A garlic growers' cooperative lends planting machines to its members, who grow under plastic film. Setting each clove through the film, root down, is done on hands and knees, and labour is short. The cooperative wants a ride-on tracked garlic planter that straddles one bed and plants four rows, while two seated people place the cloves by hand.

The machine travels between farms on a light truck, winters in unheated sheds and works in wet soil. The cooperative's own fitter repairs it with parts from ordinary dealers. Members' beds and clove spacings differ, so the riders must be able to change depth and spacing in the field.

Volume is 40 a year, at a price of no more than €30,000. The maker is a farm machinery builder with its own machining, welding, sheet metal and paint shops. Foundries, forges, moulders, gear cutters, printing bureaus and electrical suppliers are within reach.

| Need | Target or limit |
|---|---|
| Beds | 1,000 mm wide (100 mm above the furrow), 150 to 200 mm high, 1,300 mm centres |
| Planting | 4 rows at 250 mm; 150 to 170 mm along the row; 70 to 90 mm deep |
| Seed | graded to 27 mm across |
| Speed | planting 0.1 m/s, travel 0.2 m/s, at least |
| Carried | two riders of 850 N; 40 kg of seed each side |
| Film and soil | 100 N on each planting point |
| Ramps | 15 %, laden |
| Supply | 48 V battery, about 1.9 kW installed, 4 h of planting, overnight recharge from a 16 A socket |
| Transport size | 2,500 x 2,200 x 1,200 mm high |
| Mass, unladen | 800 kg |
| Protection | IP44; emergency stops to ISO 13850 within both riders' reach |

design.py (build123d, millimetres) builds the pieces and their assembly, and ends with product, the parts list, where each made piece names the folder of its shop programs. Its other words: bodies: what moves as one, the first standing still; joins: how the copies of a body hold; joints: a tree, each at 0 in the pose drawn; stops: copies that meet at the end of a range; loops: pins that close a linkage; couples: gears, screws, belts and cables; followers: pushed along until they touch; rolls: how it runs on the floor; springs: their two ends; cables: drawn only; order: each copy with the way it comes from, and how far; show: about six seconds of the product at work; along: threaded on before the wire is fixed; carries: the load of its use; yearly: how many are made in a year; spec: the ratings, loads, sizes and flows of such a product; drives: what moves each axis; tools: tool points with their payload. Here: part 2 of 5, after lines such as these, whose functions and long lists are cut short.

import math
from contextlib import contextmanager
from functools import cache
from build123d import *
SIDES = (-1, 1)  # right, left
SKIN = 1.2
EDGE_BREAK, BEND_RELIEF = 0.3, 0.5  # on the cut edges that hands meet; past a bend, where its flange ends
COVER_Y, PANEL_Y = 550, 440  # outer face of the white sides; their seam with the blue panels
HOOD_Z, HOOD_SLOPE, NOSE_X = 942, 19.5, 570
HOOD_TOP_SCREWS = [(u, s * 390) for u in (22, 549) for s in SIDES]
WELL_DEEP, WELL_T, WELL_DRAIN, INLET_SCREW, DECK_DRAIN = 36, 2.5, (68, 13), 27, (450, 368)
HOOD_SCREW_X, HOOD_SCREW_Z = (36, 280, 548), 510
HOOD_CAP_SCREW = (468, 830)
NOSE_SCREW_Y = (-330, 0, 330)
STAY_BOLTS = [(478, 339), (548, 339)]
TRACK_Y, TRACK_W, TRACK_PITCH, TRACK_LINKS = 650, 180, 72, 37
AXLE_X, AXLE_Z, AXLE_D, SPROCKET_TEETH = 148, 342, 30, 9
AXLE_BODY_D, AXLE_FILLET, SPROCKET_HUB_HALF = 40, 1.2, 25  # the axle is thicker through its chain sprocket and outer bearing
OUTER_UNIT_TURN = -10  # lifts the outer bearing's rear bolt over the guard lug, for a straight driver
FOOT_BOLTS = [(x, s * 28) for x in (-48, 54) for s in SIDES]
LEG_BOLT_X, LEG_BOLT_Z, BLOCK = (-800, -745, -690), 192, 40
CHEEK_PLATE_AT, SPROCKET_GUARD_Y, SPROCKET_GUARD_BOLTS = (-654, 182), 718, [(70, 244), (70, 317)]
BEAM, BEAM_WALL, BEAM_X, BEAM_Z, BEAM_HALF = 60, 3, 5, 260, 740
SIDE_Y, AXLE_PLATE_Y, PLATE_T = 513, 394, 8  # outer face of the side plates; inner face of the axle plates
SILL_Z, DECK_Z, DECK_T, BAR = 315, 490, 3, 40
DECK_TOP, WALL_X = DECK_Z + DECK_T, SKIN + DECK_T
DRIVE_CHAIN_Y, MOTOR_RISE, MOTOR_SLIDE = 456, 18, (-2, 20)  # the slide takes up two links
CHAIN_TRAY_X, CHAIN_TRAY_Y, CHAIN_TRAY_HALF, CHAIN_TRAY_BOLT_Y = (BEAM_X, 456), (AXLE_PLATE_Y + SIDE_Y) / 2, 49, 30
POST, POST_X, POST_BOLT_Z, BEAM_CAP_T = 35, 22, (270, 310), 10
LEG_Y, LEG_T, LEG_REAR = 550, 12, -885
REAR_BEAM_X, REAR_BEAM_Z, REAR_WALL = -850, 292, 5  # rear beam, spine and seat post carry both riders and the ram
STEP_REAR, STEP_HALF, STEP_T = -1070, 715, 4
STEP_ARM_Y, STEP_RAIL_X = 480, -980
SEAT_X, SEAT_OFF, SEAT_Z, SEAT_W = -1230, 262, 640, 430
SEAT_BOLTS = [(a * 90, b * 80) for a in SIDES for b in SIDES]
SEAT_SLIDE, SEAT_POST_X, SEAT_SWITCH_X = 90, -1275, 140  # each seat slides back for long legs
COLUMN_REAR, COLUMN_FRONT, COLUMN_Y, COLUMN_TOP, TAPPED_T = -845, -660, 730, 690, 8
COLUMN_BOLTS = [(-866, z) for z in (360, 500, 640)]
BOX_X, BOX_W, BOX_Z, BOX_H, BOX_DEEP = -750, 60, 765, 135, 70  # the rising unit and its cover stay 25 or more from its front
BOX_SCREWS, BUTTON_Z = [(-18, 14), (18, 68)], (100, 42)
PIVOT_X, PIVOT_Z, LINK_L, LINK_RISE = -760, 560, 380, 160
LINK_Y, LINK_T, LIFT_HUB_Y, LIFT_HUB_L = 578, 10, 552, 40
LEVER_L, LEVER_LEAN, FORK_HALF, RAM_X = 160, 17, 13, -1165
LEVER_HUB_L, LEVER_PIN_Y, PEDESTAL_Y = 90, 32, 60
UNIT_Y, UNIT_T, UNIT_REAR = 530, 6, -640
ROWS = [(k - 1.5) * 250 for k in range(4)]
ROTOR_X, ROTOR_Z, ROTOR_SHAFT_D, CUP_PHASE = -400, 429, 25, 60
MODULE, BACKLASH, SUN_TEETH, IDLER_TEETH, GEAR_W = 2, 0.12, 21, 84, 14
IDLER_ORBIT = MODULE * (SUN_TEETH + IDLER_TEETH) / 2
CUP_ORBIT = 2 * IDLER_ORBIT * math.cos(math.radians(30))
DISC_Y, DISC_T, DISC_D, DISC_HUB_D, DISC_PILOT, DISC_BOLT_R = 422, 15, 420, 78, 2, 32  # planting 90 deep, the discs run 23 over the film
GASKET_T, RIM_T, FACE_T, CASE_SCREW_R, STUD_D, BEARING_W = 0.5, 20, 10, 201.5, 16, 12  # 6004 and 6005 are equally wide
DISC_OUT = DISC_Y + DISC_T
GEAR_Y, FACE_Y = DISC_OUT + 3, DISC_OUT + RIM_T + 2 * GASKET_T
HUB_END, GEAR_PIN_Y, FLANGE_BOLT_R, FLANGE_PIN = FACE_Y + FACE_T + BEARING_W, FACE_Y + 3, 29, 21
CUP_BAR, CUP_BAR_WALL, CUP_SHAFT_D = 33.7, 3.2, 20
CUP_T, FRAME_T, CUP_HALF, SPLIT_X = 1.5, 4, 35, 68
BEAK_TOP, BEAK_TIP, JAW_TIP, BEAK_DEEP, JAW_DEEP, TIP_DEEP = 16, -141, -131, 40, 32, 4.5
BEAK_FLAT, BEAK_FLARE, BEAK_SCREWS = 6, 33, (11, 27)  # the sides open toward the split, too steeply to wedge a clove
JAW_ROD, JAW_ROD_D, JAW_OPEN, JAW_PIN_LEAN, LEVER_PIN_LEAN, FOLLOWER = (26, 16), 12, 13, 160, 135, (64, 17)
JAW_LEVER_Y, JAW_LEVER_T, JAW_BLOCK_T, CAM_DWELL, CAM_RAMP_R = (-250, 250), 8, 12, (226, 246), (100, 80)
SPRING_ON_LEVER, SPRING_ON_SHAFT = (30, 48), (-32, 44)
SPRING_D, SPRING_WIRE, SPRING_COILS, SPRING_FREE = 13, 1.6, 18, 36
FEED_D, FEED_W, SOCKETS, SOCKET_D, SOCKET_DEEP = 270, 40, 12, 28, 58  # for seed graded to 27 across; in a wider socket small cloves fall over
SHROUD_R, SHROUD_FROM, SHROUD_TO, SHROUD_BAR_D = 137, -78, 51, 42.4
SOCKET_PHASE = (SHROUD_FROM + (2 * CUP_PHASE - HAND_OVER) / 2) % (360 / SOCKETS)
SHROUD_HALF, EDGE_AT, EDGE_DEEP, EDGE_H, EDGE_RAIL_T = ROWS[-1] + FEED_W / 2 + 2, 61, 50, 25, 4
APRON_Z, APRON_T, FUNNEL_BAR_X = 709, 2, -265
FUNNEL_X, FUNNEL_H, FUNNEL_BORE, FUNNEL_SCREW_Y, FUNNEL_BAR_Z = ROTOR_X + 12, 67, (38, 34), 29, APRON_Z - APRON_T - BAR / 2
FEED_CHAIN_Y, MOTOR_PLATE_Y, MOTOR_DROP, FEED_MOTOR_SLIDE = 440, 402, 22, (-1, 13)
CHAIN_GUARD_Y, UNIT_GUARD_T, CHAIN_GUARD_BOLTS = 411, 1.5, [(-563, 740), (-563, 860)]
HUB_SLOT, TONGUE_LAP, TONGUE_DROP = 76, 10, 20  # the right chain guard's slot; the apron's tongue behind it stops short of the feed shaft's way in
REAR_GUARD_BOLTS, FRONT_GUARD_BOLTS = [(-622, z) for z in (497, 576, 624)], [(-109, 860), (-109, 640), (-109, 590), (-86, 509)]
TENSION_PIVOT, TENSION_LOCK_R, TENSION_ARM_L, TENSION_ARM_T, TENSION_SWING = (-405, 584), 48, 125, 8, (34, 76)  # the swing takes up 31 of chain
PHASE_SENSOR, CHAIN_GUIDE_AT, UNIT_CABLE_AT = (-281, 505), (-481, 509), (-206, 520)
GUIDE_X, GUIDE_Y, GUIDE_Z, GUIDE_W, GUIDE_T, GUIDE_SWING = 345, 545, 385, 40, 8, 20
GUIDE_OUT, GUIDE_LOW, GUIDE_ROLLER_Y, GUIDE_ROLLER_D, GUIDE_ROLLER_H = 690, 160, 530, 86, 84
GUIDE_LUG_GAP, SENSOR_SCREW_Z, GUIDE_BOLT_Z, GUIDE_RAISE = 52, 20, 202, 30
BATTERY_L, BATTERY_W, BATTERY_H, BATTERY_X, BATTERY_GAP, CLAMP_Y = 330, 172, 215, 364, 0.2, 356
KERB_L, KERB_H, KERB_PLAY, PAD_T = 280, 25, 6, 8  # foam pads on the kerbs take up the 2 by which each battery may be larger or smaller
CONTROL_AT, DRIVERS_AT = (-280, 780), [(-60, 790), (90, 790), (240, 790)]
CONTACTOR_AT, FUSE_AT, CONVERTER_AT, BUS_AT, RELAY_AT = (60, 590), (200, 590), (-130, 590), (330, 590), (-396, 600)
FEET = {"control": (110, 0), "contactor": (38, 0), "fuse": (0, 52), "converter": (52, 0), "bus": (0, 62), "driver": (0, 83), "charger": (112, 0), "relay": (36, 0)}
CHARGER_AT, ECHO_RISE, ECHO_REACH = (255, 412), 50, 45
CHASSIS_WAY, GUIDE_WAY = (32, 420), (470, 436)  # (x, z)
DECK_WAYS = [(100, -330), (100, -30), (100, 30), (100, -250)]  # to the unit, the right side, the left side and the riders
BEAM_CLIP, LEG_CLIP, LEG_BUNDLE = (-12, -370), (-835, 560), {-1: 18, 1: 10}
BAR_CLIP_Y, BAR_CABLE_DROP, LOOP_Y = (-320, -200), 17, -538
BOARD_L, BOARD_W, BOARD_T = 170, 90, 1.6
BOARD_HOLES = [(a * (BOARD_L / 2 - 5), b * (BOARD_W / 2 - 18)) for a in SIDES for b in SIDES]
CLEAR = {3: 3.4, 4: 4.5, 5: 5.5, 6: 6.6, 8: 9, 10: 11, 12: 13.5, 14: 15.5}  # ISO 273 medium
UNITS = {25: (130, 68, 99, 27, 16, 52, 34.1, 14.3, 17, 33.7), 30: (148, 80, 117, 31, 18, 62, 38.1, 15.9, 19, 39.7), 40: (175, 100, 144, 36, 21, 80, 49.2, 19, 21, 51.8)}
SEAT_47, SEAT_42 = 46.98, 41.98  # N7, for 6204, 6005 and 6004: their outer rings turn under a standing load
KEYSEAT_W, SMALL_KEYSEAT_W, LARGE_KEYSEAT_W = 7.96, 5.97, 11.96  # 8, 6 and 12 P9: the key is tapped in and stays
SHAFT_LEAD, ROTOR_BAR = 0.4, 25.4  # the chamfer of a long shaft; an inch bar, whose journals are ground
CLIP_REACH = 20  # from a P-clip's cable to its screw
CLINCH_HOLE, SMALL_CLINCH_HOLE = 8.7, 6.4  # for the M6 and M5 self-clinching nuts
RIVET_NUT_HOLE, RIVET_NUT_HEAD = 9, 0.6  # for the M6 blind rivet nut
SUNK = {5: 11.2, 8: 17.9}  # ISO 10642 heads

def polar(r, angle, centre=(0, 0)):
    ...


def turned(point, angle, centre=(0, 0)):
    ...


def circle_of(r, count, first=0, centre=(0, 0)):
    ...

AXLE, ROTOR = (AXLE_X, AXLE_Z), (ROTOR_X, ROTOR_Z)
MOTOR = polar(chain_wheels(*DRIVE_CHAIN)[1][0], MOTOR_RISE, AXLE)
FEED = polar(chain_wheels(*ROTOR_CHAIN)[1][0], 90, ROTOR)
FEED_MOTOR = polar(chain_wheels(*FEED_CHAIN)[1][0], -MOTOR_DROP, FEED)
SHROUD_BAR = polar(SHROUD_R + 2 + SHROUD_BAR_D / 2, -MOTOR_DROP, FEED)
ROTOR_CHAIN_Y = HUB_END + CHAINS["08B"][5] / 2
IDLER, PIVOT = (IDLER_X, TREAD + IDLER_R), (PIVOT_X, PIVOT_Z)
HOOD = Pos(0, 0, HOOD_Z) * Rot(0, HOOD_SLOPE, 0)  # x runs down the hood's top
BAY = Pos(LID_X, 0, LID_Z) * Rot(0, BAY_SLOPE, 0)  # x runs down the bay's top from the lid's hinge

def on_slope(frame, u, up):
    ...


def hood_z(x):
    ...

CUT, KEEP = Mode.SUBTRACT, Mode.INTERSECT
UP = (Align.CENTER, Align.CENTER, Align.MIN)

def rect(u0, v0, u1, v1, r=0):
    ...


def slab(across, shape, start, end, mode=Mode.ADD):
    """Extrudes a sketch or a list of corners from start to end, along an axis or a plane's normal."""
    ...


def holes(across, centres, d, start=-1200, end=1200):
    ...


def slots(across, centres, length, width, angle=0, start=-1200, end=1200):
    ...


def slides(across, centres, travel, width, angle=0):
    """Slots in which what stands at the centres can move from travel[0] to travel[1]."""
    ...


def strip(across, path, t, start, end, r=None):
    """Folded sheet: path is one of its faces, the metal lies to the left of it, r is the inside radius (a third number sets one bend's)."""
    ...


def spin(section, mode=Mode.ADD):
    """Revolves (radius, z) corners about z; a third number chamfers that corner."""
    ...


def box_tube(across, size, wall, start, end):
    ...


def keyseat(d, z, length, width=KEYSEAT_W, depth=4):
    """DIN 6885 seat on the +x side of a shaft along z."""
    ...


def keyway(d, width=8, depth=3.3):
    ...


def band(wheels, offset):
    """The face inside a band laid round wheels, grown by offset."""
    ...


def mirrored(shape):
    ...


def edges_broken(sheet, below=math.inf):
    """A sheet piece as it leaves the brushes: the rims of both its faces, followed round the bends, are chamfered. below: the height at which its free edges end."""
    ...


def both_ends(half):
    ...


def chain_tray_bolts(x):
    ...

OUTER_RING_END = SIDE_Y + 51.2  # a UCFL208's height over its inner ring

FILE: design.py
def make_axle_spacer():  # sets the sprocket in line with the wheels, and takes its thrust to the outer bearing
    with BuildPart() as spacer:
        length, bore = TRACK_Y - SPROCKET_HUB_HALF - OUTER_RING_END, AXLE_BODY_D / 2 + 0.1
        spin([(bore, 0, 0.5), (24, 0, 0.5), (24, length, 0.5), (bore, length, 0.5)])
    return spacer.part


# ---------------------------------------------------------------- nose frame
def make_front_beam():
    with BuildPart() as beam:
        box_tube("y", BEAM, BEAM_WALL, -BEAM_HALF, BEAM_HALF)
        holes("z", [(0, 0)], 6.5, -BEAM, 0)  # vent and drain
        holes("z", chain_tray_bolts(0), RIVET_NUT_HOLE, -BEAM, 0)
        holes("z", [(BEAM_CLIP[0] + CLIP_REACH - BEAM_X, BEAM_CLIP[1])], 5, 0, BEAM)
    return beam.part


def make_echo_bracket():
    with BuildPart() as bracket:
        strip("y", [(0, -30), (0, ECHO_RISE), (-70, ECHO_RISE)], 3, -22, 22)
        holes("z", [(-ECHO_REACH, 0)], 18.5)
    return bracket.part


def make_beam_cap():
    with BuildPart() as cap:
        slab("y", rect(BEAM_X - BEAM / 2, BEAM_Z - BEAM / 2, 55, 335, 6), -BEAM_CAP_T / 2, BEAM_CAP_T / 2)
        holes("y", [(POST_X, z) for z in POST_BOLT_Z], 10)
    return cap.part


def make_beam_foot():
    with BuildPart() as foot:
        slab("z", rect(-70, -53, 76, 53, 6), 0, 8)
        holes("z", FOOT_BOLTS, CLEAR[12])
    return foot.part


def make_sprocket_guard():
    front, low = BEAM_X + BEAM / 2 + 1, BEAM_Z - BEAM / 2
    with BuildPart() as guard:
        slab("y", [(front, low), (82, low, 8), (108, 275, 30), (108, 335, 20), (58, 335, 12), (front, low + BEAM)], -3, 3)
        holes("y", SPROCKET_GUARD_BOLTS, CLEAR[8])
    return guard.part


def make_guard_lug():
    front, low = BEAM_X + BEAM / 2, BEAM_Z - BEAM / 2 + 2
    with BuildPart() as lug:
        slab("y", [(front, low), (82, low, 12), (82, 329, 12), (60, 329, 10), (front, BEAM_Z + BEAM / 2 - 6)], -3, 3)
        holes("y", SPROCKET_GUARD_BOLTS, 8)
    return lug.part


def chassis_plate(front, bore, turn=0):
    """A plate that stands on the front beam and carries a bearing of the axle; front gives its forward corners, bore and turn that bearing."""
    seat, top = BEAM_X + BEAM / 2, BEAM_Z + BEAM / 2
    slab("y", [(SKIN, DECK_Z), (SKIN, top), (seat, top), (seat, 236), (222, 236, 30), (290, SILL_Z, 30)] + front, -PLATE_T / 2, PLATE_T / 2)
    holes("y", [AXLE], bore + 18)
    holes("y", [CHASSIS_WAY], 34)
    holes("y", circle_of(UNITS[bore][2] / 2, 2, turn, AXLE), CLEAR[14])


def make_nose_side_plate():
    with BuildPart() as plate:
        chassis_plate([(NOSE_X - 2, SILL_Z), (NOSE_X - 2, DECK_Z)], AXLE_BODY_D, OUTER_UNIT_TURN)
        holes("y", STAY_BOLTS, 8)
        holes("y", [GUIDE_WAY], 26)
    return plate.part


def make_axle_plate():
    with BuildPart() as plate:
        chassis_plate([(435, SILL_Z, 10), (435, DECK_Z)], AXLE_D)
        slides("y", [MOTOR], MOTOR_SLIDE, 80.5)
        slides("y", circle_of(72.5, 4, 45, MOTOR), MOTOR_SLIDE, CLEAR[8])
    return plate.part


def make_jack_lug():  # its screw pushes the track motor forward against the chain's pull
    with BuildPart() as lug:
        slab("x", [(0, -16), (20, -16, 6), (20, 16, 6), (0, 16)], -5, 5)
        holes("x", [(8, 0)], 8)
    return lug.part


def make_nose_beam():
    with BuildPart() as beam:
        box_tube("y", BAR, 3, PLATE_T - SIDE_Y, SIDE_Y - PLATE_T)
        holes("x", [(y, 0) for y in NOSE_SCREW_Y], RIVET_NUT_HOLE, 0, BAR)
    return beam.part


def bearer(half):
    """Carries the deck under the batteries."""
    with BuildPart() as tube:
        box_tube("y", POST, 2, -half, half)
    return tube.part


def make_rear_bearer():
    return bearer(AXLE_PLATE_Y)


def make_front_bearer():
    return bearer(SIDE_Y - PLATE_T)


CHARGER_SCREWS = [(CHARGER_AT[0] + s * FEET["charger"][0], CHARGER_AT[1]) for s in SIDES]


def make_deck():
    half = COVER_Y - SKIN
    with BuildPart() as deck:
        strip("x", [(-half, 36), (-half, 0), (half, 0), (half, 36)], DECK_T, SKIN, NOSE_X - 3)
        holes("y", [(x, HOOD_SCREW_Z - DECK_Z) for x in HOOD_SCREW_X], CLINCH_HOLE)
        holes("z", DECK_WAYS, 34)
        holes("z", [DECK_DRAIN], 11)
        holes("z", chain_tray_bolts(CHAIN_TRAY_X[1]), CLINCH_HOLE)
        holes("z", [(BATTERY_X, s * CLAMP_Y) for s in SIDES], CLEAR[8])
        holes("z", CHARGER_SCREWS, SMALL_CLINCH_HOLE)
    return deck.part


def make_battery_kerb():
    with BuildPart() as kerb:
        slab("x", rect(-KERB_L / 2, 0, KERB_L / 2, KERB_H), -1.5, 1.5)
    return kerb.part


def make_battery_pad():
    with BuildPart() as pad:
        slab("x", rect(-KERB_L / 2, 5, KERB_L / 2, KERB_H), -1.5 - PAD_T, -1.5)
    return pad.part


def make_battery_clamp():
    with BuildPart() as clamp:
        strip("y", [(-24, 24), (-24, 0), (24, 0), (24, 24)], 3, -CLAMP_Y - 18, CLAMP_Y + 18)
        holes("z", [(0, s * CLAMP_Y) for s in SIDES], CLEAR[8])
    return clamp.part


def wall_screws():
    """The M5 screws of everything on the bulkhead."""
    units = [(CONTROL_AT, "control"), (CONTACTOR_AT, "contactor"), (FUSE_AT, "fuse"), (CONVERTER_AT, "converter"), (BUS_AT, "bus"), (RELAY_AT, "relay")] + [(spot, "driver") for spot in DRIVERS_AT]
    return [(y + s * FEET[kind][0], z + s * FEET[kind][1]) for (y, z), kind in units for s in SIDES]


def make_bulkhead():
    top = (SKIN, hood_z(SKIN))
    with BuildPart() as wall:
        strip("y", [polar(38, -HOOD_SLOPE, top), top, (SKIN, DECK_TOP)], DECK_T, 4 - PANEL_Y, PANEL_Y - 4)
        slab("x", [(-490, DECK_TOP), (490, DECK_TOP), (490, 860, 10), (-490, 860, 10)], SKIN, WALL_X)
        holes("x", [(s * HOOD_CAP_SCREW[0], HOOD_CAP_SCREW[1]) for s in SIDES], CLINCH_HOLE)
        holes("x", wall_screws(), SMALL_CLINCH_HOLE)
        holes(Plane(HOOD), HOOD_TOP_SCREWS[:2], CLINCH_HOLE, -5, 5)
    return wall.part


# ---------------------------------------------------------------- rear frame and lift
def make_leg_plate():
    left, right, top = BOX_X - BOX_W / 2, BOX_X + BOX_W / 2, BOX_Z + BOX_H
    with BuildPart() as leg:
        slab("y", [(-825, 170, 10), (COLUMN_FRONT, 170, 10), (COLUMN_FRONT, 230, 20), (right, 300, 40), (right, top, 28), (left, top, 28), (left, 762, 10), (LEG_REAR, 680, 20), (LEG_REAR, 250, 20)], -LEG_T / 2, LEG_T / 2)
        holes("y", [(x, LEG_BOLT_Z) for x in LEG_BOLT_X], CLEAR[12])
        holes("y", [PIVOT], 46)
        holes("y", circle_of(UNITS[AXLE_D][2] / 2, 2, 90, PIVOT), CLEAR[14])
        holes("y", [(PIVOT_X, PIVOT_Z + LINK_RISE)], 20.2)
        holes("y", COLUMN_BOLTS, 8)
        holes("y", [(BOX_X + x, BOX_Z + z) for x, z in BOX_SCREWS], 5.6)
        holes("y", [(LEG_CLIP[0] + CLIP_REACH, LEG_CLIP[1])], 5)
    return leg.part


def beam_length(length, wall, vent=False):
    with BuildPart() as beam:
        box_tube("z", BEAM, wall, -length / 2, length / 2)
        if vent:
            holes("x", [(0, 0)], 6.5, 0, BEAM)
    return beam.part


SPINE_L, SEAT_POST_L = REAR_BEAM_X - SEAT_POST_X, SEAT_Z - 6 - REAR_BEAM_Z - 1.5 * BEAM


def make_rear_beam():
    return beam_length(2 * (LEG_Y - LEG_T), REAR_WALL, vent=True)


def make_spine():
    return beam_length(SPINE_L, REAR_WALL)


def make_seat_post():
    return beam_length(SEAT_POST_L, REAR_WALL, vent=True)


def make_seat_beam():
    return beam_length(2 * SEAT_OFF + 160, BEAM_WALL)


def make_step_arm():
    with BuildPart() as arm:
        box_tube("x", POST, 2, STEP_RAIL_X + POST / 2, REAR_BEAM_X - BEAM / 2)
    return arm.part


def make_step_rail():
    with BuildPart() as rail:
        box_tube("y", POST, 2, BEAM / 2, STEP_HALF - 15)
    return rail.part


PEDESTAL_REAR = REAR_BEAM_X - BEAM / 2 - 25


def make_pedestal():  # bears the rock shaft beside its lever, astride the rear beam
    low, top, half = REAR_BEAM_Z - BEAM / 2 + 3, REAR_BEAM_Z + BEAM / 2, BEAM / 2 + 0.2
    with BuildPart() as plate:
        slab("y", [(PEDESTAL_REAR, low, 5), (-790, low, 5), (PIVOT_X + 40, 490, 60), (PIVOT_X + 40, PIVOT_Z + 80, 30), (PIVOT_X - 40, PIVOT_Z + 80, 30), (PEDESTAL_REAR, top + 20, 60)], -PLATE_T / 2, PLATE_T / 2)
        slab("y", rect(REAR_BEAM_X - half, low - 1, REAR_BEAM_X + half, top), -10, 10, CUT)
        holes("y", [PIVOT], 36)
        holes("y", circle_of(UNITS[AXLE_D][2] / 2, 2, 90, PIVOT), CLEAR[14])
    return plate.part


def footboard_as_cut():
    inner = LEG_Y - LEG_T - 1
    half = [(STEP_REAR, STEP_HALF, 12), (LEG_REAR - 6, STEP_HALF, 5), (LEG_REAR - 6, inner, 3), (-790, inner, 10)]
    with BuildPart() as board:
        slab("z", both_ends(half), 0, STEP_T)
        slab("z", rect(PEDESTAL_REAR - 1, PEDESTAL_Y - PLATE_T - 1, 0, PEDESTAL_Y + 1), -1, 10, CUT)
        slots("z", [(-921, s * (110 + 50 * k)) for s in SIDES for k in range(7)], 60, 10)
    return board.part


def make_footboard():
    return edges_broken(footboard_as_cut())


def seat_plate_as_cut():
    with BuildPart() as plate:
        slab("z", rect(-110 - SEAT_SLIDE, -100, 110, 100, 15), -6, 0)
        slides("z", SEAT_BOLTS, (-SEAT_SLIDE, 0), CLEAR[8])
        slides("z", [(SEAT_SWITCH_X, 0)], (-SEAT_SLIDE, 0), 20)  # for the seat switch's lead
    return plate.part


def make_seat_plate():
    return edges_broken(seat_plate_as_cut())


def make_ram_lug():
    root = SEAT_POST_X + BEAM / 2 - RAM_X
    with BuildPart() as lug:
        slab("y", [(root, -32), (20, -20, 16), (20, 20, 16), (root, 32)], -3, 3)
        holes("y", [(0, 0)], 12.2)
    return lug.part


def make_ram_pin():
    grip = 2 * FORK_HALF + 12.4
    with BuildPart() as pin:
        spin([(0, 4), (10, 4, 1), (10, 0), (5.95, 0), (5.95, -grip), (4.5, -grip), (4.5, -grip - 1.15), (5.95, -grip - 1.15), (5.95, -grip - 5, 1), (0, -grip - 5)])
    return pin.part


def plain_shaft(d, start, end, bar=0, shoulders=(), lead=SHAFT_LEAD):
    body = [(d / 2, shoulders[0]), (bar / 2, shoulders[0]), (bar / 2, shoulders[1]), (d / 2, shoulders[1])] if shoulders else []
    spin([(0, start), (d / 2, start, lead)] + body + [(d / 2, end, lead), (0, end)])


def make_rock_shaft():
    half = LIFT_HUB_Y + LIFT_HUB_L
    with BuildPart() as shaft:
        plain_shaft(AXLE_D, -half, half)
        holes("x", [(0, s * y) for s in SIDES for y in (LEVER_PIN_Y, LIFT_HUB_Y + 12)], 10)
    return shaft.part


def lift_hub(length, pins):
    with BuildPart() as hub:
        spin([(AXLE_D / 2 + 0.05, 0, 0.8), (25, 0, 1), (25, length, 1), (AXLE_D / 2 + 0.05, length, 0.8)])
        holes("x", [(0, z) for z in pins], 10)
    return hub.part


def make_arm_hub():
    return lift_hub(LIFT_HUB_L, [12])


def make_lever_hub():
    return lift_hub(LEVER_HUB_L, [LEVER_HUB_L / 2 + s * LEVER_PIN_Y for s in SIDES])


def link(length, t, eyes):
    """A flat link along x between two eyes, each (outside radius, bore)."""
    (first_r, first_bore), (second_r, second_bore) = eyes
    with BuildPart() as part:
        slab("z", band([(0, 0, first_r), (length, 0, second_r)], 0), -t / 2, t / 2)
        holes("z", [(0, 0)], first_bore)
        holes("z", [(length, 0)], second_bore)
    return part.part


def make_lift_arm():
    return link(LINK_L, LINK_T, [(36, 50.3), (22, 23)])


def make_upper_link():
    return link(LINK_L, LINK_T, [(22, 23), (22, 23)])


def make_lift_lever():
    return link(LEVER_L, 6, [(38, 50.3), (20, 12.2)])


def link_pin(plate_y, plate_t):
    """A stub welded into a plate, with a journal for a 20 x 23 flanged bush."""
    shoulder_z, end = LINK_Y - 1.5 - plate_y, LINK_Y + LINK_T + 0.4 - plate_y
    with BuildPart() as pin:
        spin([(0, -plate_t), (10, -plate_t, 1), (10, 0), (16, 0, 1), (16, shoulder_z, 0.5), (9.97, shoulder_z), (9.97, end, 0.8), (5, end, 0.5), (5, end - 24), (0, end - 24)])
    return pin.part


def make_unit_pin():
    return link_pin(UNIT_Y, UNIT_T)


def make_leg_pin():
    return link_pin(LEG_Y, LEG_T)


# ---------------------------------------------------------------- bed guides
def make_guide_lug():
    root = SIDE_Y - GUIDE_Y
    with BuildPart() as lug:
        slab("x", [(root, -34), (18, -30, 10), (18, 30, 10), (root, 34)], -3, 3)
        holes("x", [(0, 0)], 14)
        holes("x", [(0, s * SENSOR_SCREW_Z) for s in SIDES], 4)
    return lug.part


def make_guide_hub():
    with BuildPart() as hub:
        spin(both_ends([(6, GUIDE_LUG_GAP / 2 - 1.35, 0.5), (12, GUIDE_LUG_GAP / 2 - 1.35, 0.5)]))
        holes("x", [(0, 0)], 4)
    return hub.part


def make_guide_pivot():
    half = GUIDE_LUG_GAP / 2 + 6
    with BuildPart() as pivot:
        spin([(0, -half), (5.98, -half, 0.8), (5.98, half, 0.8), (3.05, half), (3.05, half - 3), (0, half - 3)])
        holes("x", [(0, 0)], 4)
    return pivot.part


def make_guide_arm():
    out, bolt = GUIDE_OUT - GUIDE_Y, GUIDE_BOLT_Z - GUIDE_Z
    with BuildPart() as arm:
        strip("x", [(out, bolt - 16), (out, -95), (72, GUIDE_T / 2), (12, GUIDE_T / 2)], GUIDE_T, -GUIDE_W / 2, GUIDE_W / 2, 2 * GUIDE_T)
        slides("y", [(0, bolt)], (0, GUIDE_RAISE), CLEAR[10], 90)
    return arm.part


def make_guide_foot():
    """Carries the roller, and is bolted to the arm at the height that the bed asks."""
    out, low = GUIDE_OUT - GUIDE_Y - GUIDE_T, GUIDE_LOW - GUIDE_Z
    with BuildPart() as foot:
        strip("x", [(GUIDE_ROLLER_Y - GUIDE_Y - 22, low), (out, low), (out, low + 75)], GUIDE_T, -GUIDE_W / 2, GUIDE_W / 2, 2 * GUIDE_T)
        holes("z", [(0, GUIDE_ROLLER_Y - GUIDE_Y)], CLEAR[10])
        holes("y", [(0, GUIDE_BOLT_Z - GUIDE_Z)], 10)
    return foot.part


def make_guide_stop():
    """A rocker on the guide's hub: its heel lies on the chassis at rest, its toe at the end of the swing."""
    wall = SIDE_Y - GUIDE_Y
    toe = turned((wall, 62), -GUIDE_SWING)
    with BuildPart() as stop:
        slab("x", [(wall, -48), (wall + 12, -48, 3), (-6, -22), (-6, 22), (toe[0] + 12, toe[1] - 2, 3), toe, (wall + 8, 0), (wall, -38)], -2.5, 2.5)
        holes("x", [(0, 0)], 24.2)
    return stop.part


def make_guide_spindle():
    with BuildPart() as spindle:
        spin([(0, -24), (5, -24), (5, 0, 0.5), (9.85, 0, 0.5), (9.85, -GUIDE_ROLLER_H - 1), (16, -GUIDE_ROLLER_H - 1), (16, -GUIDE_ROLLER_H - 5, 1), (0, -GUIDE_ROLLER_H - 5)])
    return spindle.part


def make_guide_roller():
    r, rib = GUIDE_ROLLER_D / 2, GUIDE_ROLLER_H / 3
    grooves = [p for z in (rib, 2 * rib) for p in ((r, z - 2), (r - 4, z - 2), (r - 4, z + 2), (r, z + 2))]
    with BuildPart() as roller:
        spin([(10, 0, 0.8), (r, 0, 4)] + grooves + [(r, GUIDE_ROLLER_H, 4), (10, GUIDE_ROLLER_H, 0.8)])
    return roller.part


def make_guide_flag():
    with BuildPart() as flag:
        strip("y", [(-16, 0), (GUIDE_W / 2 + 3, 0), (GUIDE_W / 2 + 3, 34)], 2, -42, 42)
        holes("z", [(0, 0)], CLEAR[10])
    return flag.part


# ---------------------------------------------------------------- planting unit
UNIT_IN, CHAIN_GUIDE_D, CHAIN_GUIDE_L = UNIT_Y - UNIT_T, 28, 53
TENSION_LOCK, TENSION_ROLLER = polar(TENSION_LOCK_R, 90, TENSION_PIVOT), polar(TENSION_ARM_L, TENSION_SWING[0], TENSION_PIVOT)


def make_unit_side_plate():
    with BuildPart() as plate:
        slab("y", [(UNIT_REAR, 340, 25), (-310, 340, 100), (-200, 372, 100), (-48, 500, 40), (-48, 880, 20), (-570, 900, 20), (-592, 835, 10), (UNIT_REAR, 828, 15)], -UNIT_T / 2, UNIT_T / 2)
        holes("y", circle_of(FLANGE_BOLT_R, 3, 90, ROTOR), CLEAR[8])
        holes("y", circle_of(UNITS[ROTOR_SHAFT_D][2] / 2, 2, 0, FEED), CLEAR[14])
        holes("y", [FEED], 40)
        holes("y", [(PIVOT_X + LINK_L, PIVOT_Z + k * LINK_RISE) for k in (0, 1)], 20.2)
        holes("y", [PHASE_SENSOR], 12.5)
        holes("y", [UNIT_CABLE_AT], 26)
        holes("y", [CHAIN_GUIDE_AT, TENSION_PIVOT, TENSION_LOCK], CLEAR[8])
        holes("y", REAR_GUARD_BOLTS + FRONT_GUARD_BOLTS, CLEAR[6])
        holes("y", CHAIN_GUARD_BOLTS, 6)
    return plate.part

def make_cover_post():
    with BuildPart() as post:
        spin([(3, 0, 0.5), (9, 0, 0.5), (9, COVER_Y - SKIN - UNIT_Y, 0.5), (3, COVER_Y - SKIN - UNIT_Y, 0.5)])
    return post.part


def make_chain_guide():
    with BuildPart() as guide:
        spin(rect(6.25, 0, CHAIN_GUIDE_D / 2, CHAIN_GUIDE_L - 6.6))
    return guide.part


def make_chain_guide_sleeve():
    """Its screw clamps it; the plastic roller stays free on it."""
    mouth, cone = SUNK[8] / 2, SUNK[8] / 2 - 4.25
    with BuildPart() as sleeve:
        spin([(4.25, 0), (6.1, 0), (6.1, CHAIN_GUIDE_L - 6), (11, CHAIN_GUIDE_L - 6), (11, CHAIN_GUIDE_L, 0.5), (mouth, CHAIN_GUIDE_L), (4.25, CHAIN_GUIDE_L - cone)])
    return sleeve.part


def make_tension_arm():
    """Swings its roller into the rotor chain's slack run, and is locked through its slot."""
    first, last = [90 - angle for angle in TENSION_SWING]
    with BuildSketch() as slot:
        with BuildLine():
            path = CenterArc((0, 0), TENSION_LOCK_R, last, first - last)
        SlotArc(path, CLEAR[8])
    with BuildPart() as arm:
        slab("z", band([(0, 0, 13), (TENSION_ARM_L, 0, 13), (*polar(TENSION_LOCK_R, first), 13)], 0), -TENSION_ARM_T / 2, TENSION_ARM_T / 2)
        slab("z", slot.sketch_local, -TENSION_ARM_T, TENSION_ARM_T, CUT)
        holes("z", [(0, 0), (TENSION_ARM_L, 0)], 8)
    return arm.part


CHAIN_GUARD_BACK = CHAIN_GUARD_BOLTS[0][0] + 18


def chain_guard(slot):
    """Stands on the apron and keeps the riders' hands from the chains; its slot drops over the feed shaft, or over a sprocket's hub."""
    (x, z), back, t, drop = FEED, CHAIN_GUARD_BACK, UNIT_GUARD_T, 46
    roof, front = BAY * Pos(0, 0, -drop), x + 200
    (rear_x, rear_z), (front_x, front_z) = [on_slope(BAY, u, -drop - 2 * t - 1) for u in (-400, 200)]
    with BuildPart() as guard:
        strip("z", [(front, CHAIN_GUARD_Y), (back, CHAIN_GUARD_Y), (back, UNIT_IN), (back - 32, UNIT_IN)], t, APRON_Z + 1, 1100)
        slab("y", [(rear_x, rear_z), (front_x, front_z), (front_x, 1200), (rear_x, 1200)], 0, UNIT_Y, CUT)
        section = Plane(roof.position, x_dir=(0, 1, 0), z_dir=Plane(roof).x_dir)
        strip(section, [(COVER_Y - 10, 0), (CHAIN_GUARD_Y - t, 0), (CHAIN_GUARD_Y - t, -10)], t, -266, 70)
        slab(section, rect(CHAIN_GUARD_Y - t - 1, -2 * t - 1, CHAIN_GUARD_Y + t + 1, 1), -267, -236, CUT)  # relief: the punch stays clear of the back wall
        slab("y", rect(x + 120, APRON_Z - 20, front + 20, z - 30, 8), 0, UNIT_Y, CUT)
        slab("y", rect(x - slot / 2, APRON_Z - slot, x + slot / 2, z + slot / 2, slot / 2 - 1), 0, UNIT_Y, CUT)
        holes("y", CHAIN_GUARD_BOLTS, CLEAR[6])
    return guard.part


def make_left_chain_guard():
    return chain_guard(30)


def make_right_chain_guard():
    return mirrored(chain_guard(HUB_SLOT))


def rotor_guard(face, reach, low, high, bolts):
    """A pan between the side plates, which comes off to reach the beaks: its web stands at x = face, and its ends reach toward the rotor."""
    t, way = UNIT_GUARD_T, int(math.copysign(1, reach))
    inset = 2 * t + 0.5
    with BuildPart() as guard:
        strip("z", [(face + reach, UNIT_IN), (face, UNIT_IN), (face, -UNIT_IN), (face + reach, -UNIT_IN)][::way], t, low + inset, high - inset)
        strip("y", [(face + 14 * way, high), (face, high), (face, low), (face + 14 * way, low)][::way], t, inset - UNIT_IN, UNIT_IN - inset)
        holes("y", bolts, CLINCH_HOLE)
    return guard.part


def make_rear_guard():
    return rotor_guard(UNIT_REAR, 32, 356, APRON_Z - 27, REAR_GUARD_BOLTS)


def make_front_guard():
    """It reaches up to the bay's front panel, so that the feed chain stays shut in when the unit is raised over the hood."""
    return rotor_guard(-58, -66, 492, 900, FRONT_GUARD_BOLTS)


def make_apron():
    """Floors the riders' bay: nothing reaches the rotor but through the four funnels. The chains pass behind their guards."""
    (x, z), edge, half = FEED, CHAIN_GUARD_Y + 3, HUB_SLOT / 2 + TONGUE_LAP
    face = edge + BEND_RELIEF + APRON_T
    with BuildPart() as apron:
        strip("y", [(FUNNEL_BAR_X - 5, APRON_Z), (UNIT_REAR, APRON_Z), (UNIT_REAR, APRON_Z - 25)], APRON_T, -UNIT_IN, UNIT_IN)
        for s in SIDES:
            slab("z", rect(CHAIN_GUARD_BACK + 5, s * edge, 0, s * 600, 5), 0, 800, CUT)
        strip("x", [(-edge, APRON_Z), (-face, APRON_Z), (-face, z - TONGUE_DROP)], APRON_T, x - half, x + half)  # a tongue shuts the right guard's slot under the sprocket's hub
        holes("y", [FEED], HUB_SLOT + 2)
        fillet(apron.edges().filter_by(Axis.Y).group_by(Axis.Z)[-1], 4)
        holes("z", [(FUNNEL_X, y) for y in ROWS], FUNNEL_BORE[0] + 5.5)
        holes("z", [(FUNNEL_X, y + s * FUNNEL_SCREW_Y) for y in ROWS for s in SIDES], CLEAR[5])
    return apron.part


def make_shroud_bar():
    with BuildPart() as bar:
        Cylinder(SHROUD_BAR_D / 2, 2 * UNIT_IN)
        Cylinder(SHROUD_BAR_D / 2 - 2.6, 2 * UNIT_IN, mode=CUT)
        holes("x", [(0, 0)], 6.5, 0, 30)  # vent
    return bar.part


def make_funnel_bar():
    with BuildPart() as bar:
        box_tube("y", BAR, 5, -UNIT_IN, UNIT_IN)
        holes("z", [(0, 0)], 6.5, -BAR, 0)  # vent and drain
        holes("x", [(y, CLIP_REACH - BAR_CABLE_DROP) for y in BAR_CLIP_Y], 5, 0, BAR)
    return bar.part


def make_shroud():
    """Keeps each clove in its socket until it is over its funnel."""
    with BuildSketch() as sector:
        with BuildLine():
            inner, outer = [CenterArc((0, 0), r, SHROUD_FROM, SHROUD_TO - SHROUD_FROM) for r in (SHROUD_R, SHROUD_R + 2)]
            Line(inner @ 0, outer @ 0)
            Line(inner @ 1, outer @ 1)
        make_face()
    with BuildPart() as shroud:
        slab("y", sector.sketch_local, -SHROUD_HALF, SHROUD_HALF)
    return shroud.part


EDGE_FOOT = math.sqrt((SHROUD_R + 2) ** 2 - (EDGE_DEEP / 2) ** 2)  # x runs out from the feed shaft through the middle of the safety edge
EDGE_LEAD = (EDGE_FOOT + EDGE_H / 2, -300)  # where its lead leaves its back


def make_edge_rail():
    """Stands on the shroud's end and backs the safety edge."""
    with BuildPart() as rail:
        slab("y", rect(EDGE_FOOT, -EDGE_DEEP / 2 - EDGE_RAIL_T, EDGE_FOOT + EDGE_H, -EDGE_DEEP / 2), -SHROUD_HALF, SHROUD_HALF)
        holes("z", [EDGE_LEAD], 8)
    return rail.part


def make_safety_edge():
    """A finger left in a socket presses it; at full feed the wheel stands 16 further on, within its 30 of give."""
    inner, outer, half = EDGE_FOOT + 0.3, EDGE_FOOT + EDGE_H, EDGE_DEEP / 2
    with BuildPart() as edge:
        slab("y", [(inner, -half), (outer, -half), (outer, half, 12), (inner, half, 3)], -SHROUD_HALF, SHROUD_HALF)
    return edge.part


def make_motor_plate():
    (bar_x, bar_z), (x, z), (far_x, far_z) = SHROUD_BAR, FEED_MOTOR, polar(FEED_MOTOR_SLIDE[1], -MOTOR_DROP, FEED_MOTOR)
    front, top = FUNNEL_BAR_X + BAR / 2, FUNNEL_BAR_Z + BAR / 2
    with BuildPart() as plate:
        slab("y", [(front, top - BAR + 8), (far_x + 52, far_z - 56, 12), (far_x + 52, z + 56, 15), (bar_x - 34, bar_z + 40, 25), (bar_x - 28, bar_z - 30, 20), (FUNNEL_BAR_X - 3, top), (front, top)], -3, 3)
        holes("y", [SHROUD_BAR], SHROUD_BAR_D + 0.4)
        slides("y", [FEED_MOTOR], FEED_MOTOR_SLIDE, 60.5, -MOTOR_DROP)
        slides("y", circle_of(54, 4, 45, FEED_MOTOR), FEED_MOTOR_SLIDE, CLEAR[6], -MOTOR_DROP)
    return plate.part


def make_funnel():
    """Short, and too narrow for a clove to turn over in; its neck stands in the apron."""
    mouth, outlet = [d / 2 for d in FUNNEL_BORE]
    rim, foot = FUNNEL_SCREW_Y + 7, -APRON_T - 10
    with BuildPart() as funnel:
        spin([(mouth + 0.8, 0), (mouth + 2.5, 0), (mouth + 2.5, -APRON_T), (rim, -APRON_T, 0.5), (rim, foot, 0.5), (mouth + 3, foot), (outlet + 3, -FUNNEL_H), (outlet, -FUNNEL_H), (mouth, -1.5)])
        holes("z", [(0, s * FUNNEL_SCREW_Y) for s in SIDES], 5)
    return funnel.part


FEED_HUB, FEED_SPROCKET_L = FEED_W / 2 + 18, 40
FEED_SPROCKETS = (-FEED_CHAIN_Y, -ROTOR_CHAIN_Y, ROTOR_CHAIN_Y)
FEED_KEYS = {80: -445.4, 40: 467.2}  # length and middle; the long one lies under both right sprockets, and bears 126 MPa at the rated torque


def make_feed_wheel():
    r, bore = FEED_D / 2, ROTOR_SHAFT_D / 2 + 0.1
    with BuildPart() as socket:  # the drill's point centres the clove's tip
        spin([(0, -0.3 * SOCKET_D), (SOCKET_D / 2, 0), (SOCKET_D / 2, SOCKET_DEEP + 1), (0, SOCKET_DEEP + 1)])
    with BuildPart() as wheel:
        spin([(bore, -FEED_W / 2, 1), (r, -FEED_W / 2, 2), (r, FEED_W / 2, 2), (28, FEED_W / 2), (28, FEED_HUB, 1.5), (bore, FEED_HUB, 1)])
        with PolarLocations(r - SOCKET_DEEP, SOCKETS):
            add(socket.part, rotation=(0, 90, 0), mode=CUT)
        holes("x", [(0, FEED_HUB - 9)], 6)
    return wheel.part


def make_feed_shaft():
    with BuildPart() as shaft:
        plain_shaft(ROTOR_SHAFT_D, 1 - UNIT_IN, UNIT_IN - 1)
        holes(Plane.YZ.rotated((0, 0, -SOCKET_PHASE)), [(0, y - math.copysign(FEED_HUB - 9, y)) for y in ROWS], 6)
        for length, y in FEED_KEYS.items():
            keyseat(ROTOR_SHAFT_D, y, length)
    return shaft.part


FOLLOWER_R, FOLLOWER_W, FOLLOWER_GAP = 11, 7, 6  # a 608 on a spacer, so that the jaw spring passes beside the cam
CAM_Y = [y + JAW_LEVER_T / 2 + FOLLOWER_GAP + FOLLOWER_W / 2 for y in JAW_LEVER_Y]
COLLAR_PIN_Y, BEARING_Y = DISC_OUT - 24 + 7, DISC_OUT - BEARING_W
ROTOR_JOURNALS = (24.2 - DISC_OUT, BEARING_Y - 0.2)


def make_rotor_shaft():
    with BuildPart() as shaft:
        plain_shaft(ROTOR_SHAFT_D, 1 - UNIT_IN, UNIT_IN - 1, ROTOR_BAR, ROTOR_JOURNALS)
        holes("x", [(0, y) for y in (FLANGE_PIN - UNIT_IN, -COLLAR_PIN_Y, *[y + 14 for y in CAM_Y], GEAR_PIN_Y, UNIT_IN - FLANGE_PIN)], 6)
    return shaft.part


def make_shaft_flange():
    length, bore = UNIT_IN - HUB_END, ROTOR_SHAFT_D / 2 + 0.05
    with BuildPart() as flange:
        spin([(bore, 0, 0.8), (39, 0, 1), (39, 12, 1), (21, 12), (21, 30, 1), (16, 30), (16, length, 0.5), (bore, length, 0.5)])
        holes("z", circle_of(FLANGE_BOLT_R, 3, 90), 8)
        holes("x", [(0, FLANGE_PIN)], 6)
    return flange.part


def make_shaft_collar():
    with BuildPart() as collar:
        spin([(ROTOR_SHAFT_D / 2 + 0.05, 0, 0.5), (16.5, 0, 0.5), (16.5, 24, 0.5), (ROTOR_SHAFT_D / 2 + 0.05, 24, 0.5)])
        holes("x", [(0, 7)], 6)
    return collar.part


def make_cam_hub():
    with BuildPart() as hub:
        bore = ROTOR_BAR / 2 + 0.05
        spin([(bore, -5, 0.5), (20, -5, 0.5), (20, 22, 0.5), (bore, 22, 0.5)])
        holes("x", [(0, 14)], 6)
    return hub.part


def make_cam():
    """Its dwell is the path of a follower whose jaw stands open while the beak rises off its clove. A ramp at each end lets the rotor turn either way."""
    centre, r = turned(FOLLOWER, -JAW_OPEN, JAW_ROD), CUP_ORBIT - FOLLOWER_R
    ramps = [(polar(r - radius, end, centre), radius) for end, radius in zip(CAM_DWELL, CAM_RAMP_R)]
    with BuildPart() as cam:
        with BuildSketch():
            with BuildLine():
                CenterArc(centre, r, CAM_DWELL[0], CAM_DWELL[1] - CAM_DWELL[0])
                tail = CenterArc(*ramps[0], CAM_DWELL[0], -50)
                lead = CenterArc(*ramps[1], CAM_DWELL[1], 55)
                Line(lead @ 1, polar(30, 10))
                CenterArc((0, 0), 30, 10, 95)
                Line(polar(30, 105), tail @ 1)
            make_face()
            Circle(20.15, mode=CUT)
            with Locations(polar(80, 240)):
                Circle(35, mode=CUT)
        extrude(amount=3, both=True)
    return cam.part


def cup_centres():
    return circle_of(CUP_ORBIT, 6, CUP_PHASE, ROTOR)


def idler_centres():
    return circle_of(IDLER_ORBIT, 3, CUP_PHASE - 30, ROTOR)


CUP_LIP_D, CASE_SCREWS = 28.5, circle_of(CASE_SCREW_R, 6, 30)
STUDS = circle_of(IDLER_ORBIT, 3, 30)


def rotor_disc():
    """z runs outward; the first cup shaft lies on x. A lip behind each 6004 seat keeps the soil off the bearing's seal."""
    Cylinder(DISC_D / 2, DISC_T, align=UP)
    holes("z", circle_of(CUP_ORBIT, 6), CUP_LIP_D)
    holes("z", circle_of(CUP_ORBIT, 6), SEAT_42, DISC_T - BEARING_W, DISC_T)


def hub_seat(face):
    holes("z", [(0, 0)], 41)
    holes("z", [(0, 0)], DISC_HUB_D, face - DISC_PILOT, face)
    holes("z", circle_of(DISC_BOLT_R, 4, 45), 6)


def make_rotor_disc():
    """The phase switch counts its six windows."""
    with BuildPart() as disc:
        rotor_disc()
        hub_seat(DISC_T)
        holes("z", circle_of(130, 6, 30), 70)
    return disc.part


NIPPLE_AT = polar(60, 30)


def make_gear_disc():
    """The left disc, which is the gear case's back."""
    with BuildPart() as disc:
        rotor_disc()
        holes("z", [(0, 0)], 33)
        holes("z", [(0, 0)], SEAT_47, DISC_T - BEARING_W, DISC_T)  # 6005 seat
        holes("z", STUDS, STUD_D)
        holes("z", CASE_SCREWS, 5)
        holes("z", [NIPPLE_AT], 6)
    return disc.part


def rotor_hub(length, inner_seat):
    """z = 0 is the face that it stands on; a 6005 seat lies at its outer end."""
    r = DISC_HUB_D / 2 - 0.03
    with BuildPart() as hub:
        spin(inner_seat + [(r, -DISC_PILOT, 0.5), (r, length, 1), (SEAT_47 / 2, length, 0.5), (SEAT_47 / 2, length - BEARING_W), (20.5, length - BEARING_W)])
        holes("z", circle_of(DISC_BOLT_R, 4, 45), CLEAR[6])
    return hub.part


def make_disc_hub():
    return rotor_hub(HUB_END - DISC_OUT, [(20.5, BEARING_W), (SEAT_47 / 2, BEARING_W), (SEAT_47 / 2, -DISC_PILOT, 0.5)])


def make_case_hub():
    return rotor_hub(BEARING_W, [(20.5, -DISC_PILOT)])


def gear_teeth(teeth, start, end):
    """Cuts involute gaps, 20 degrees, with a tooth on x."""
    r, pressure = MODULE * teeth / 2, math.radians(20)
    base, root, tip = r * math.cos(pressure), r - 1.25 * MODULE, r + MODULE + 0.3

    def half_gap(radius):
        roll = math.acos(min(base / radius, 1))
        return math.degrees(math.pi / 2 / teeth + BACKLASH / 2 / r + math.tan(roll) - roll - math.tan(pressure) + pressure)

    first = max(base, root)
    radii = [first + (tip - first) * k / 4 for k in range(5)]
    with BuildSketch(mode=Mode.PRIVATE) as gap:
        with BuildLine():
            for s in SIDES:
                Spline(*[polar(radius, s * half_gap(radius)) for radius in radii])
                if first > root:
                    Line(polar(root, s * half_gap(first)), polar(first, s * half_gap(first)))
            for radius in (root, tip):
                ThreePointArc(polar(radius, -half_gap(radius)), (radius, 0), polar(radius, half_gap(radius)))
        make_face()
    with BuildSketch(mode=Mode.PRIVATE) as gaps:
        with PolarLocations(0, teeth, start_angle=180 / teeth):
            add(gap.sketch_local)
    slab("z", gaps.sketch_local, start, end, CUT)


def small_gear_section(bore, nose, hub=()):
    """z = 0 is the teeth's inner face; the nose reaches back to the inner ring of the disc's bearing."""
    tip, back = MODULE * (SUN_TEETH + 2) / 2, DISC_OUT - GEAR_Y
    return [(bore, back, 0.5), (nose, back), (nose, 0, 0.8), (tip, 0), (tip, GEAR_W), *(hub or [(bore, GEAR_W, 0.5)])]


SUN_END = FACE_Y + FACE_T - GEAR_Y
CUP_GEAR = small_gear_section(CUP_SHAFT_D / 2, 13.5)
SUN_GEAR = small_gear_section(ROTOR_SHAFT_D / 2 + 0.02, 15.5, [(18, GEAR_W, 0.5), (18, SUN_END, 2.2), (ROTOR_SHAFT_D / 2 + 0.02, SUN_END, 0.5)])
IDLER_GEAR = [(18.5, 0), (MODULE * (IDLER_TEETH + 2) / 2, 0), (MODULE * (IDLER_TEETH + 2) / 2, GEAR_W), (SEAT_42 / 2, GEAR_W, 0.5), (SEAT_42 / 2, GEAR_W - BEARING_W), (18.5, GEAR_W - BEARING_W)]  # 6004 seat


def make_cup_gear():
    """Its keyway lies under a tooth, so that every beak hangs plumb when it is in mesh."""
    with BuildPart() as gear:
        spin(CUP_GEAR)
        gear_teeth(SUN_TEETH, 0, GEAR_W)
        keyway(CUP_SHAFT_D, 6, 2.8)
    return gear.part


def make_sun_gear():
    with BuildPart() as gear:
        spin(SUN_GEAR)
        gear_teeth(SUN_TEETH, 0, GEAR_W)
        holes("x", [(0, GEAR_PIN_Y - GEAR_Y)], 6)
    return gear.part


def make_idler_gear():
    with BuildPart() as gear:
        spin(IDLER_GEAR)
        gear_teeth(IDLER_TEETH, 0, GEAR_W)
    return gear.part


def circlip_groove(r, z):
    """The corners of a DIN 471 groove from z on, in a 20 seat of radius r."""
    return [(r, z), (9.5, z), (9.5, z + 1.3), (r, z + 1.3)]


def make_idler_stud():
    """z runs outward from the disc; pressed into the disc, it also dowels the case's face. A circlip keeps the bearing against its shoulder."""
    seat, face, r = GEAR_Y + GEAR_W - BEARING_W - DISC_OUT, FACE_Y - DISC_OUT - 0.5, STUD_D / 2
    with BuildPart() as stud:
        spin([(0, -DISC_T), (r + 0.01, -DISC_T, 1), (r + 0.01, 0), (12.5, 0, 0.5), (12.5, seat, 0.5), (10, seat), *circlip_groove(10, seat + BEARING_W), (10, face, 0.5), (r - 0.01, face), (r - 0.01, face + FACE_T, 1), (0, face + FACE_T)])
    return stud.part


def make_gear_case_face():
    with BuildPart() as face:
        Cylinder(DISC_D / 2, FACE_T, align=UP)
        hub_seat(FACE_T)
        holes("z", STUDS, STUD_D)
        with Locations(*[(*spot, FACE_T) for spot in CASE_SCREWS]):
            CounterSinkHole(CLEAR[5] / 2, SUNK[5] / 2, counter_sink_angle=90)
    return face.part


CUP_GEAR_ROOM = MODULE * (SUN_TEETH + 2) + 3


def case_ring(t, cup_room=CUP_GEAR_ROOM):
    """What lies round the gears, between disc and face; the room inside is packed with grease."""
    with BuildPart() as part:
        Cylinder(DISC_D / 2, t, align=UP)
        holes("z", [(0, 0)], 150)
        holes("z", STUDS, MODULE * (IDLER_TEETH + 2) + 4)
        holes("z", circle_of(CUP_ORBIT, 6), cup_room)
        holes("z", CASE_SCREWS, CLEAR[5])
    return part.part


def make_gear_case_rim():
    return case_ring(RIM_T)


def make_case_gasket():
    return case_ring(GASKET_T)


def make_cup_shaft():
    with BuildPart() as shaft:
        spin(rect(CUP_BAR / 2 - CUP_BAR_WALL, 5 - DISC_Y, CUP_BAR / 2, DISC_Y - 5))
    return shaft.part


PLUG_D, PLUG_L, GEAR_SEAT_L = CUP_BAR - 2 * CUP_BAR_WALL - 0.1, 45, GEAR_Y + GEAR_W - BEARING_Y
CUP_KEYSEAT = (BEARING_W + 13, 26)  # its middle and length: it runs out at the journal's end
CUP_FLOAT = 1.5  # the gear end locates each welded bar; the other end slides so far each way in its bearing


def journal_section(seat, play=0):
    """z = 0 is the bearing's inner face; the plug is welded into the tube, and the groove takes a DIN 471 circlip. Shoulder and groove each stand off by play."""
    r, groove = CUP_SHAFT_D / 2 - 0.015, seat + play
    return [(0, -PLUG_L), (PLUG_D / 2, -PLUG_L, 1), (PLUG_D / 2, -play, 0.3), (r, -play), *circlip_groove(r, groove), (r, groove + 3.3, 0.5), (0, groove + 3.3)]


def make_cup_journal():
    with BuildPart() as journal:
        spin(journal_section(BEARING_W, CUP_FLOAT))
    return journal.part


def make_gear_journal():
    with BuildPart() as journal:
        spin(journal_section(GEAR_SEAT_L))
        keyseat(CUP_SHAFT_D, *CUP_KEYSEAT, SMALL_KEYSEAT_W, 3.5)
    return journal.part


def back_of(deep):
    """The outer face of a half beak's back, from the middle of its top edge; x = 0 is the split."""
    return Plane((deep, 0, BEAK_TOP), x_dir=(0, 1, 0), z_dir=(BEAK_TOP - BEAK_TIP, 0, TIP_DEEP - deep))


BEAK_SEAT, JAW_SEAT = Pos(SPLIT_X, 0, 0) * back_of(BEAK_DEEP).location, Pos(SPLIT_X, 0, 0) * Rot(0, 0, 180) * back_of(JAW_DEEP).location
BEAK_LEAN = math.degrees(math.atan2(BEAK_DEEP - TIP_DEEP, BEAK_TOP - BEAK_TIP))
FRAME_WEB, FRAME_TOP = turned((SPLIT_X + BEAK_DEEP, BEAK_TOP), BEAK_LEAN)


def frame_ear():
    """Trims an ear, saddles it on the cup shaft and bores it for the jaw rod. Origin on that shaft; x is square to the beak's back."""
    front, low = FRAME_WEB + 2 * FRAME_T, FRAME_TOP - sum(BEAK_SCREWS)
    slab("y", [(2, -21), (16, -21, 15), (60, low, 30), (front, low), (front, FRAME_TOP), (10, FRAME_TOP, 14), (2, 21)], -50, 50, KEEP)
    holes("y", [(0, 0)], CUP_BAR + 0.2)
    holes("y", [turned(JAW_ROD, BEAK_LEAN)], JAW_ROD_D + 2)


def make_cup_frame():
    """One ear, and the web that the beak is screwed to."""
    front, out = FRAME_WEB + FRAME_T, CUP_HALF + FRAME_T
    with BuildPart() as frame:
        strip("z", [(0, -out), (front, -out), (front, CUP_HALF)], FRAME_T, -30, 50)
        frame_ear()
        holes("x", [(0, FRAME_TOP - u) for u in BEAK_SCREWS], 5)
    return frame.part


def make_cup_ear():  # a U so deep would strike the brake's punch, so the second ear is welded on
    with BuildPart() as ear:
        slab("y", rect(0, -30, FRAME_WEB + FRAME_T, 50), CUP_HALF, CUP_HALF + FRAME_T)
        frame_ear()
    return ear.part


def half_beak(deep, tip):
    """Folded sheet: a narrow back, and two sides that open toward the split. Both halves are equally wide there."""
    back, fold = back_of(deep), 90 - BEAK_FLARE
    length, knee = math.hypot(deep - TIP_DEEP, BEAK_TOP - BEAK_TIP), 2 * CUP_T * math.tan(math.radians(fold / 2))
    flat, flat_tip = BEAK_FLAT + (BEAK_DEEP - deep) * math.tan(math.radians(BEAK_FLARE)), 2
    spread = (flat - flat_tip) / length
    edge = (-back.y_dir - Vector(0, spread, 0)).normalized()
    section = Plane(back.origin + Vector(0, flat, 0), x_dir=back.z_dir.cross(edge), z_dir=edge)
    side = Plane(section.location * Pos(knee, 0) * Rot(0, 0, -fold) * Pos(0, -CUP_T) * Rot(-90, 0, 0))  # its inner face
    across_side = side.z_dir.cross(Vector(1, 0, 0)).cross(side.z_dir).normalized()
    meeting = Plane(side.origin - across_side * (side.origin.X / across_side.X), z_dir=across_side)
    with BuildPart() as beak:
        strip(section, [polar(70, -fold, (knee, 0)), (knee, 0), (-1, 0)], CUP_T, -20, length + 10)
        split(bisect_by=meeting)
        mirror(about=Plane.XZ)
        slab(back, [(s * (flat - spread * u), -u) for s, u in ((-1, -10), (1, -10), (1, length + 10), (-1, length + 10))], -CUP_T, 0)
        slab("z", rect(-5, -50, 60, 50), tip, BEAK_TOP, KEEP)
        holes(back, [(0, -u) for u in BEAK_SCREWS], CLEAR[5], -CUP_T, 0)
    return beak.part


def make_beak():
    return half_beak(BEAK_DEEP, BEAK_TIP)


def make_jaw():
    return half_beak(JAW_DEEP, JAW_TIP)


JAW_END_PIN_Y = ROWS[2] - CUP_HALF - FRAME_T - 3.2  # against the flanges of the two inner bushes
JAW_PIN, LEVER_PIN = [Plane(Pos(JAW_ROD[0], 0, JAW_ROD[1]) * Rot(0, 90 - lean, 0)) for lean in (JAW_PIN_LEAN, LEVER_PIN_LEAN)]  # square to the spring pins in the jaw rod


def make_jaw_rod():
    with BuildPart() as rod:
        Cylinder(JAW_ROD_D / 2, 2 * (ROWS[-1] + CUP_HALF + FRAME_T + 2))
        holes("x", [(0, y) for y in (*ROWS, -JAW_END_PIN_Y, JAW_END_PIN_Y)], 4)
        holes(Plane.YZ.rotated((0, 0, JAW_PIN_LEAN - LEVER_PIN_LEAN)), [(0, y) for y in JAW_LEVER_Y], 4)
    return rod.part


def make_jaw_block():
    """Pinned to the rod; the jaw is screwed to its face."""
    seat = Plane(JAW_SEAT)
    r, toe = seat.to_local_coords(Vector(JAW_ROD[0], 0, JAW_ROD[1])).Z, seat.from_local_coords((0, -BEAK_SCREWS[1] - 7, 5))
    with BuildPart() as block:
        slab("y", band([(*JAW_ROD, r), (toe.X, toe.Z, 5)], 0), -JAW_BLOCK_T / 2, JAW_BLOCK_T / 2)
        holes("y", [JAW_ROD], JAW_ROD_D)
        holes(seat, [(0, -u) for u in BEAK_SCREWS], 5)
        holes(JAW_PIN, [(0, 0)], 4)
    return block.part


def make_jaw_lever():
    with BuildPart() as lever:
        slab("y", band([(*JAW_ROD, 11), (*FOLLOWER, 10), (*SPRING_ON_LEVER, 6.5)], 0), -JAW_LEVER_T / 2, JAW_LEVER_T / 2)
        holes("y", [JAW_ROD], JAW_ROD_D)
        holes("y", [FOLLOWER], 8)
        holes("y", [SPRING_ON_LEVER], 6.2)
        holes(LEVER_PIN, [(0, 0)], 4)
    return lever.part


def make_spring_anchor():
    with BuildPart() as anchor:
        slab("y", band([(-8, 11, 13), (*SPRING_ON_SHAFT, 6)], 0), -1.5, 1.5)
        holes("y", [(0, 0)], CUP_BAR + 0.2)
        holes("y", [SPRING_ON_SHAFT], 4.2)
    return anchor.part


def spring_length(opening):
    return round(math.dist(turned(SPRING_ON_LEVER, -opening, JAW_ROD), SPRING_ON_SHAFT) - 13, 1)


def make_jaw_spring(opening=0):
    with BuildPart() as spring:
        spin(rect(SPRING_D / 2 - SPRING_WIRE, 0, SPRING_D / 2, spring_length(opening)))
    return spring.part


def make_stretched_jaw_spring():
    return make_jaw_spring(JAW_OPEN)


def make_controller_board():
    with BuildPart() as board:
        slab("z", rect(-BOARD_L / 2, -BOARD_W / 2, BOARD_L / 2, BOARD_W / 2), 0, BOARD_T)
        holes("z", BOARD_HOLES, 3.2)
    return board.part


# ---------------------------------------------------------------- bought parts
FLANGE_HEADS = {5: (8, 5.4, 11.8, 1), 6: (10, 6.6, 14.2, 1.1), 8: (13, 8.1, 18, 1.2), 10: (15, 9.2, 22.3, 1.5), 12: (16, 11.5, 26.6, 1.8)}  # DIN 6921
FLATS = {8: 13, 10: 16, 12: 18, 14: 21}


def hexagon(flats, start, end, mode=Mode.ADD):
    slab("z", circle_of(flats / math.sqrt(3), 6), start, end, mode)


def shank(d, length):
    return [(0, -length), (d / 2, -length, 0.6), (d / 2, 0)]


@cache
def flange_bolt(d, length):
    flats, high, flange, edge = FLANGE_HEADS[d]
    with BuildPart() as bolt:
        spin(shank(d, length) + [(flange / 2, 0), (flange / 2, edge), (flats / 2 - 0.3, edge + 0.2 * (flange - flats)), (0, edge + 0.2 * (flange - flats))])
        hexagon(flats, edge, high)
    return bolt.part


@cache
def hex_bolt(d, length):
    with BuildPart() as bolt:
        spin(shank(d, length) + [(0, 0)])
        hexagon(FLATS[d], 0, {8: 5.3, 10: 6.4, 14: 8.8}[d])
    return bolt.part


@cache
def button_screw(d, length):
    with BuildPart() as screw:
        spin(shank(d, length) + [(0.875 * d, 0), (0.875 * d, 0.5), (0.7 * d, 0.33 * d), (0.4 * d, 0.55 * d), (0, 0.55 * d)])
        hexagon(d - 2, 1.2, d, CUT)
    return screw.part


@cache
def cap_screw(d, length):
    with BuildPart() as screw:
        head = {3: 5.5, 4: 7, 5: 8.5, 6: 10, 8: 13}[d] / 2
        spin(shank(d, length) + [(head, 0), (head, d, 0.3), (0, d)])
        hexagon({3: 2.5, 4: 3, 5: 4, 6: 5, 8: 6}[d], 0.45 * d, d, CUT)
    return screw.part


@cache
def sunk_screw(d, length):
    with BuildPart() as screw:
        spin([(0, -length), (d / 2, -length, 0.6), (d / 2, (d - SUNK[d]) / 2), (SUNK[d] / 2, 0), (0, 0)])
        hexagon({5: 3, 8: 5}[d], -0.4 * d, 0, CUT)
    return screw.part


@cache
def set_screw(d, length):
    with BuildPart() as screw:
        spin(shank(d, length) + [(0, 0)])
        hexagon(d / 2, -0.6 * d, 0, CUT)
    return screw.part
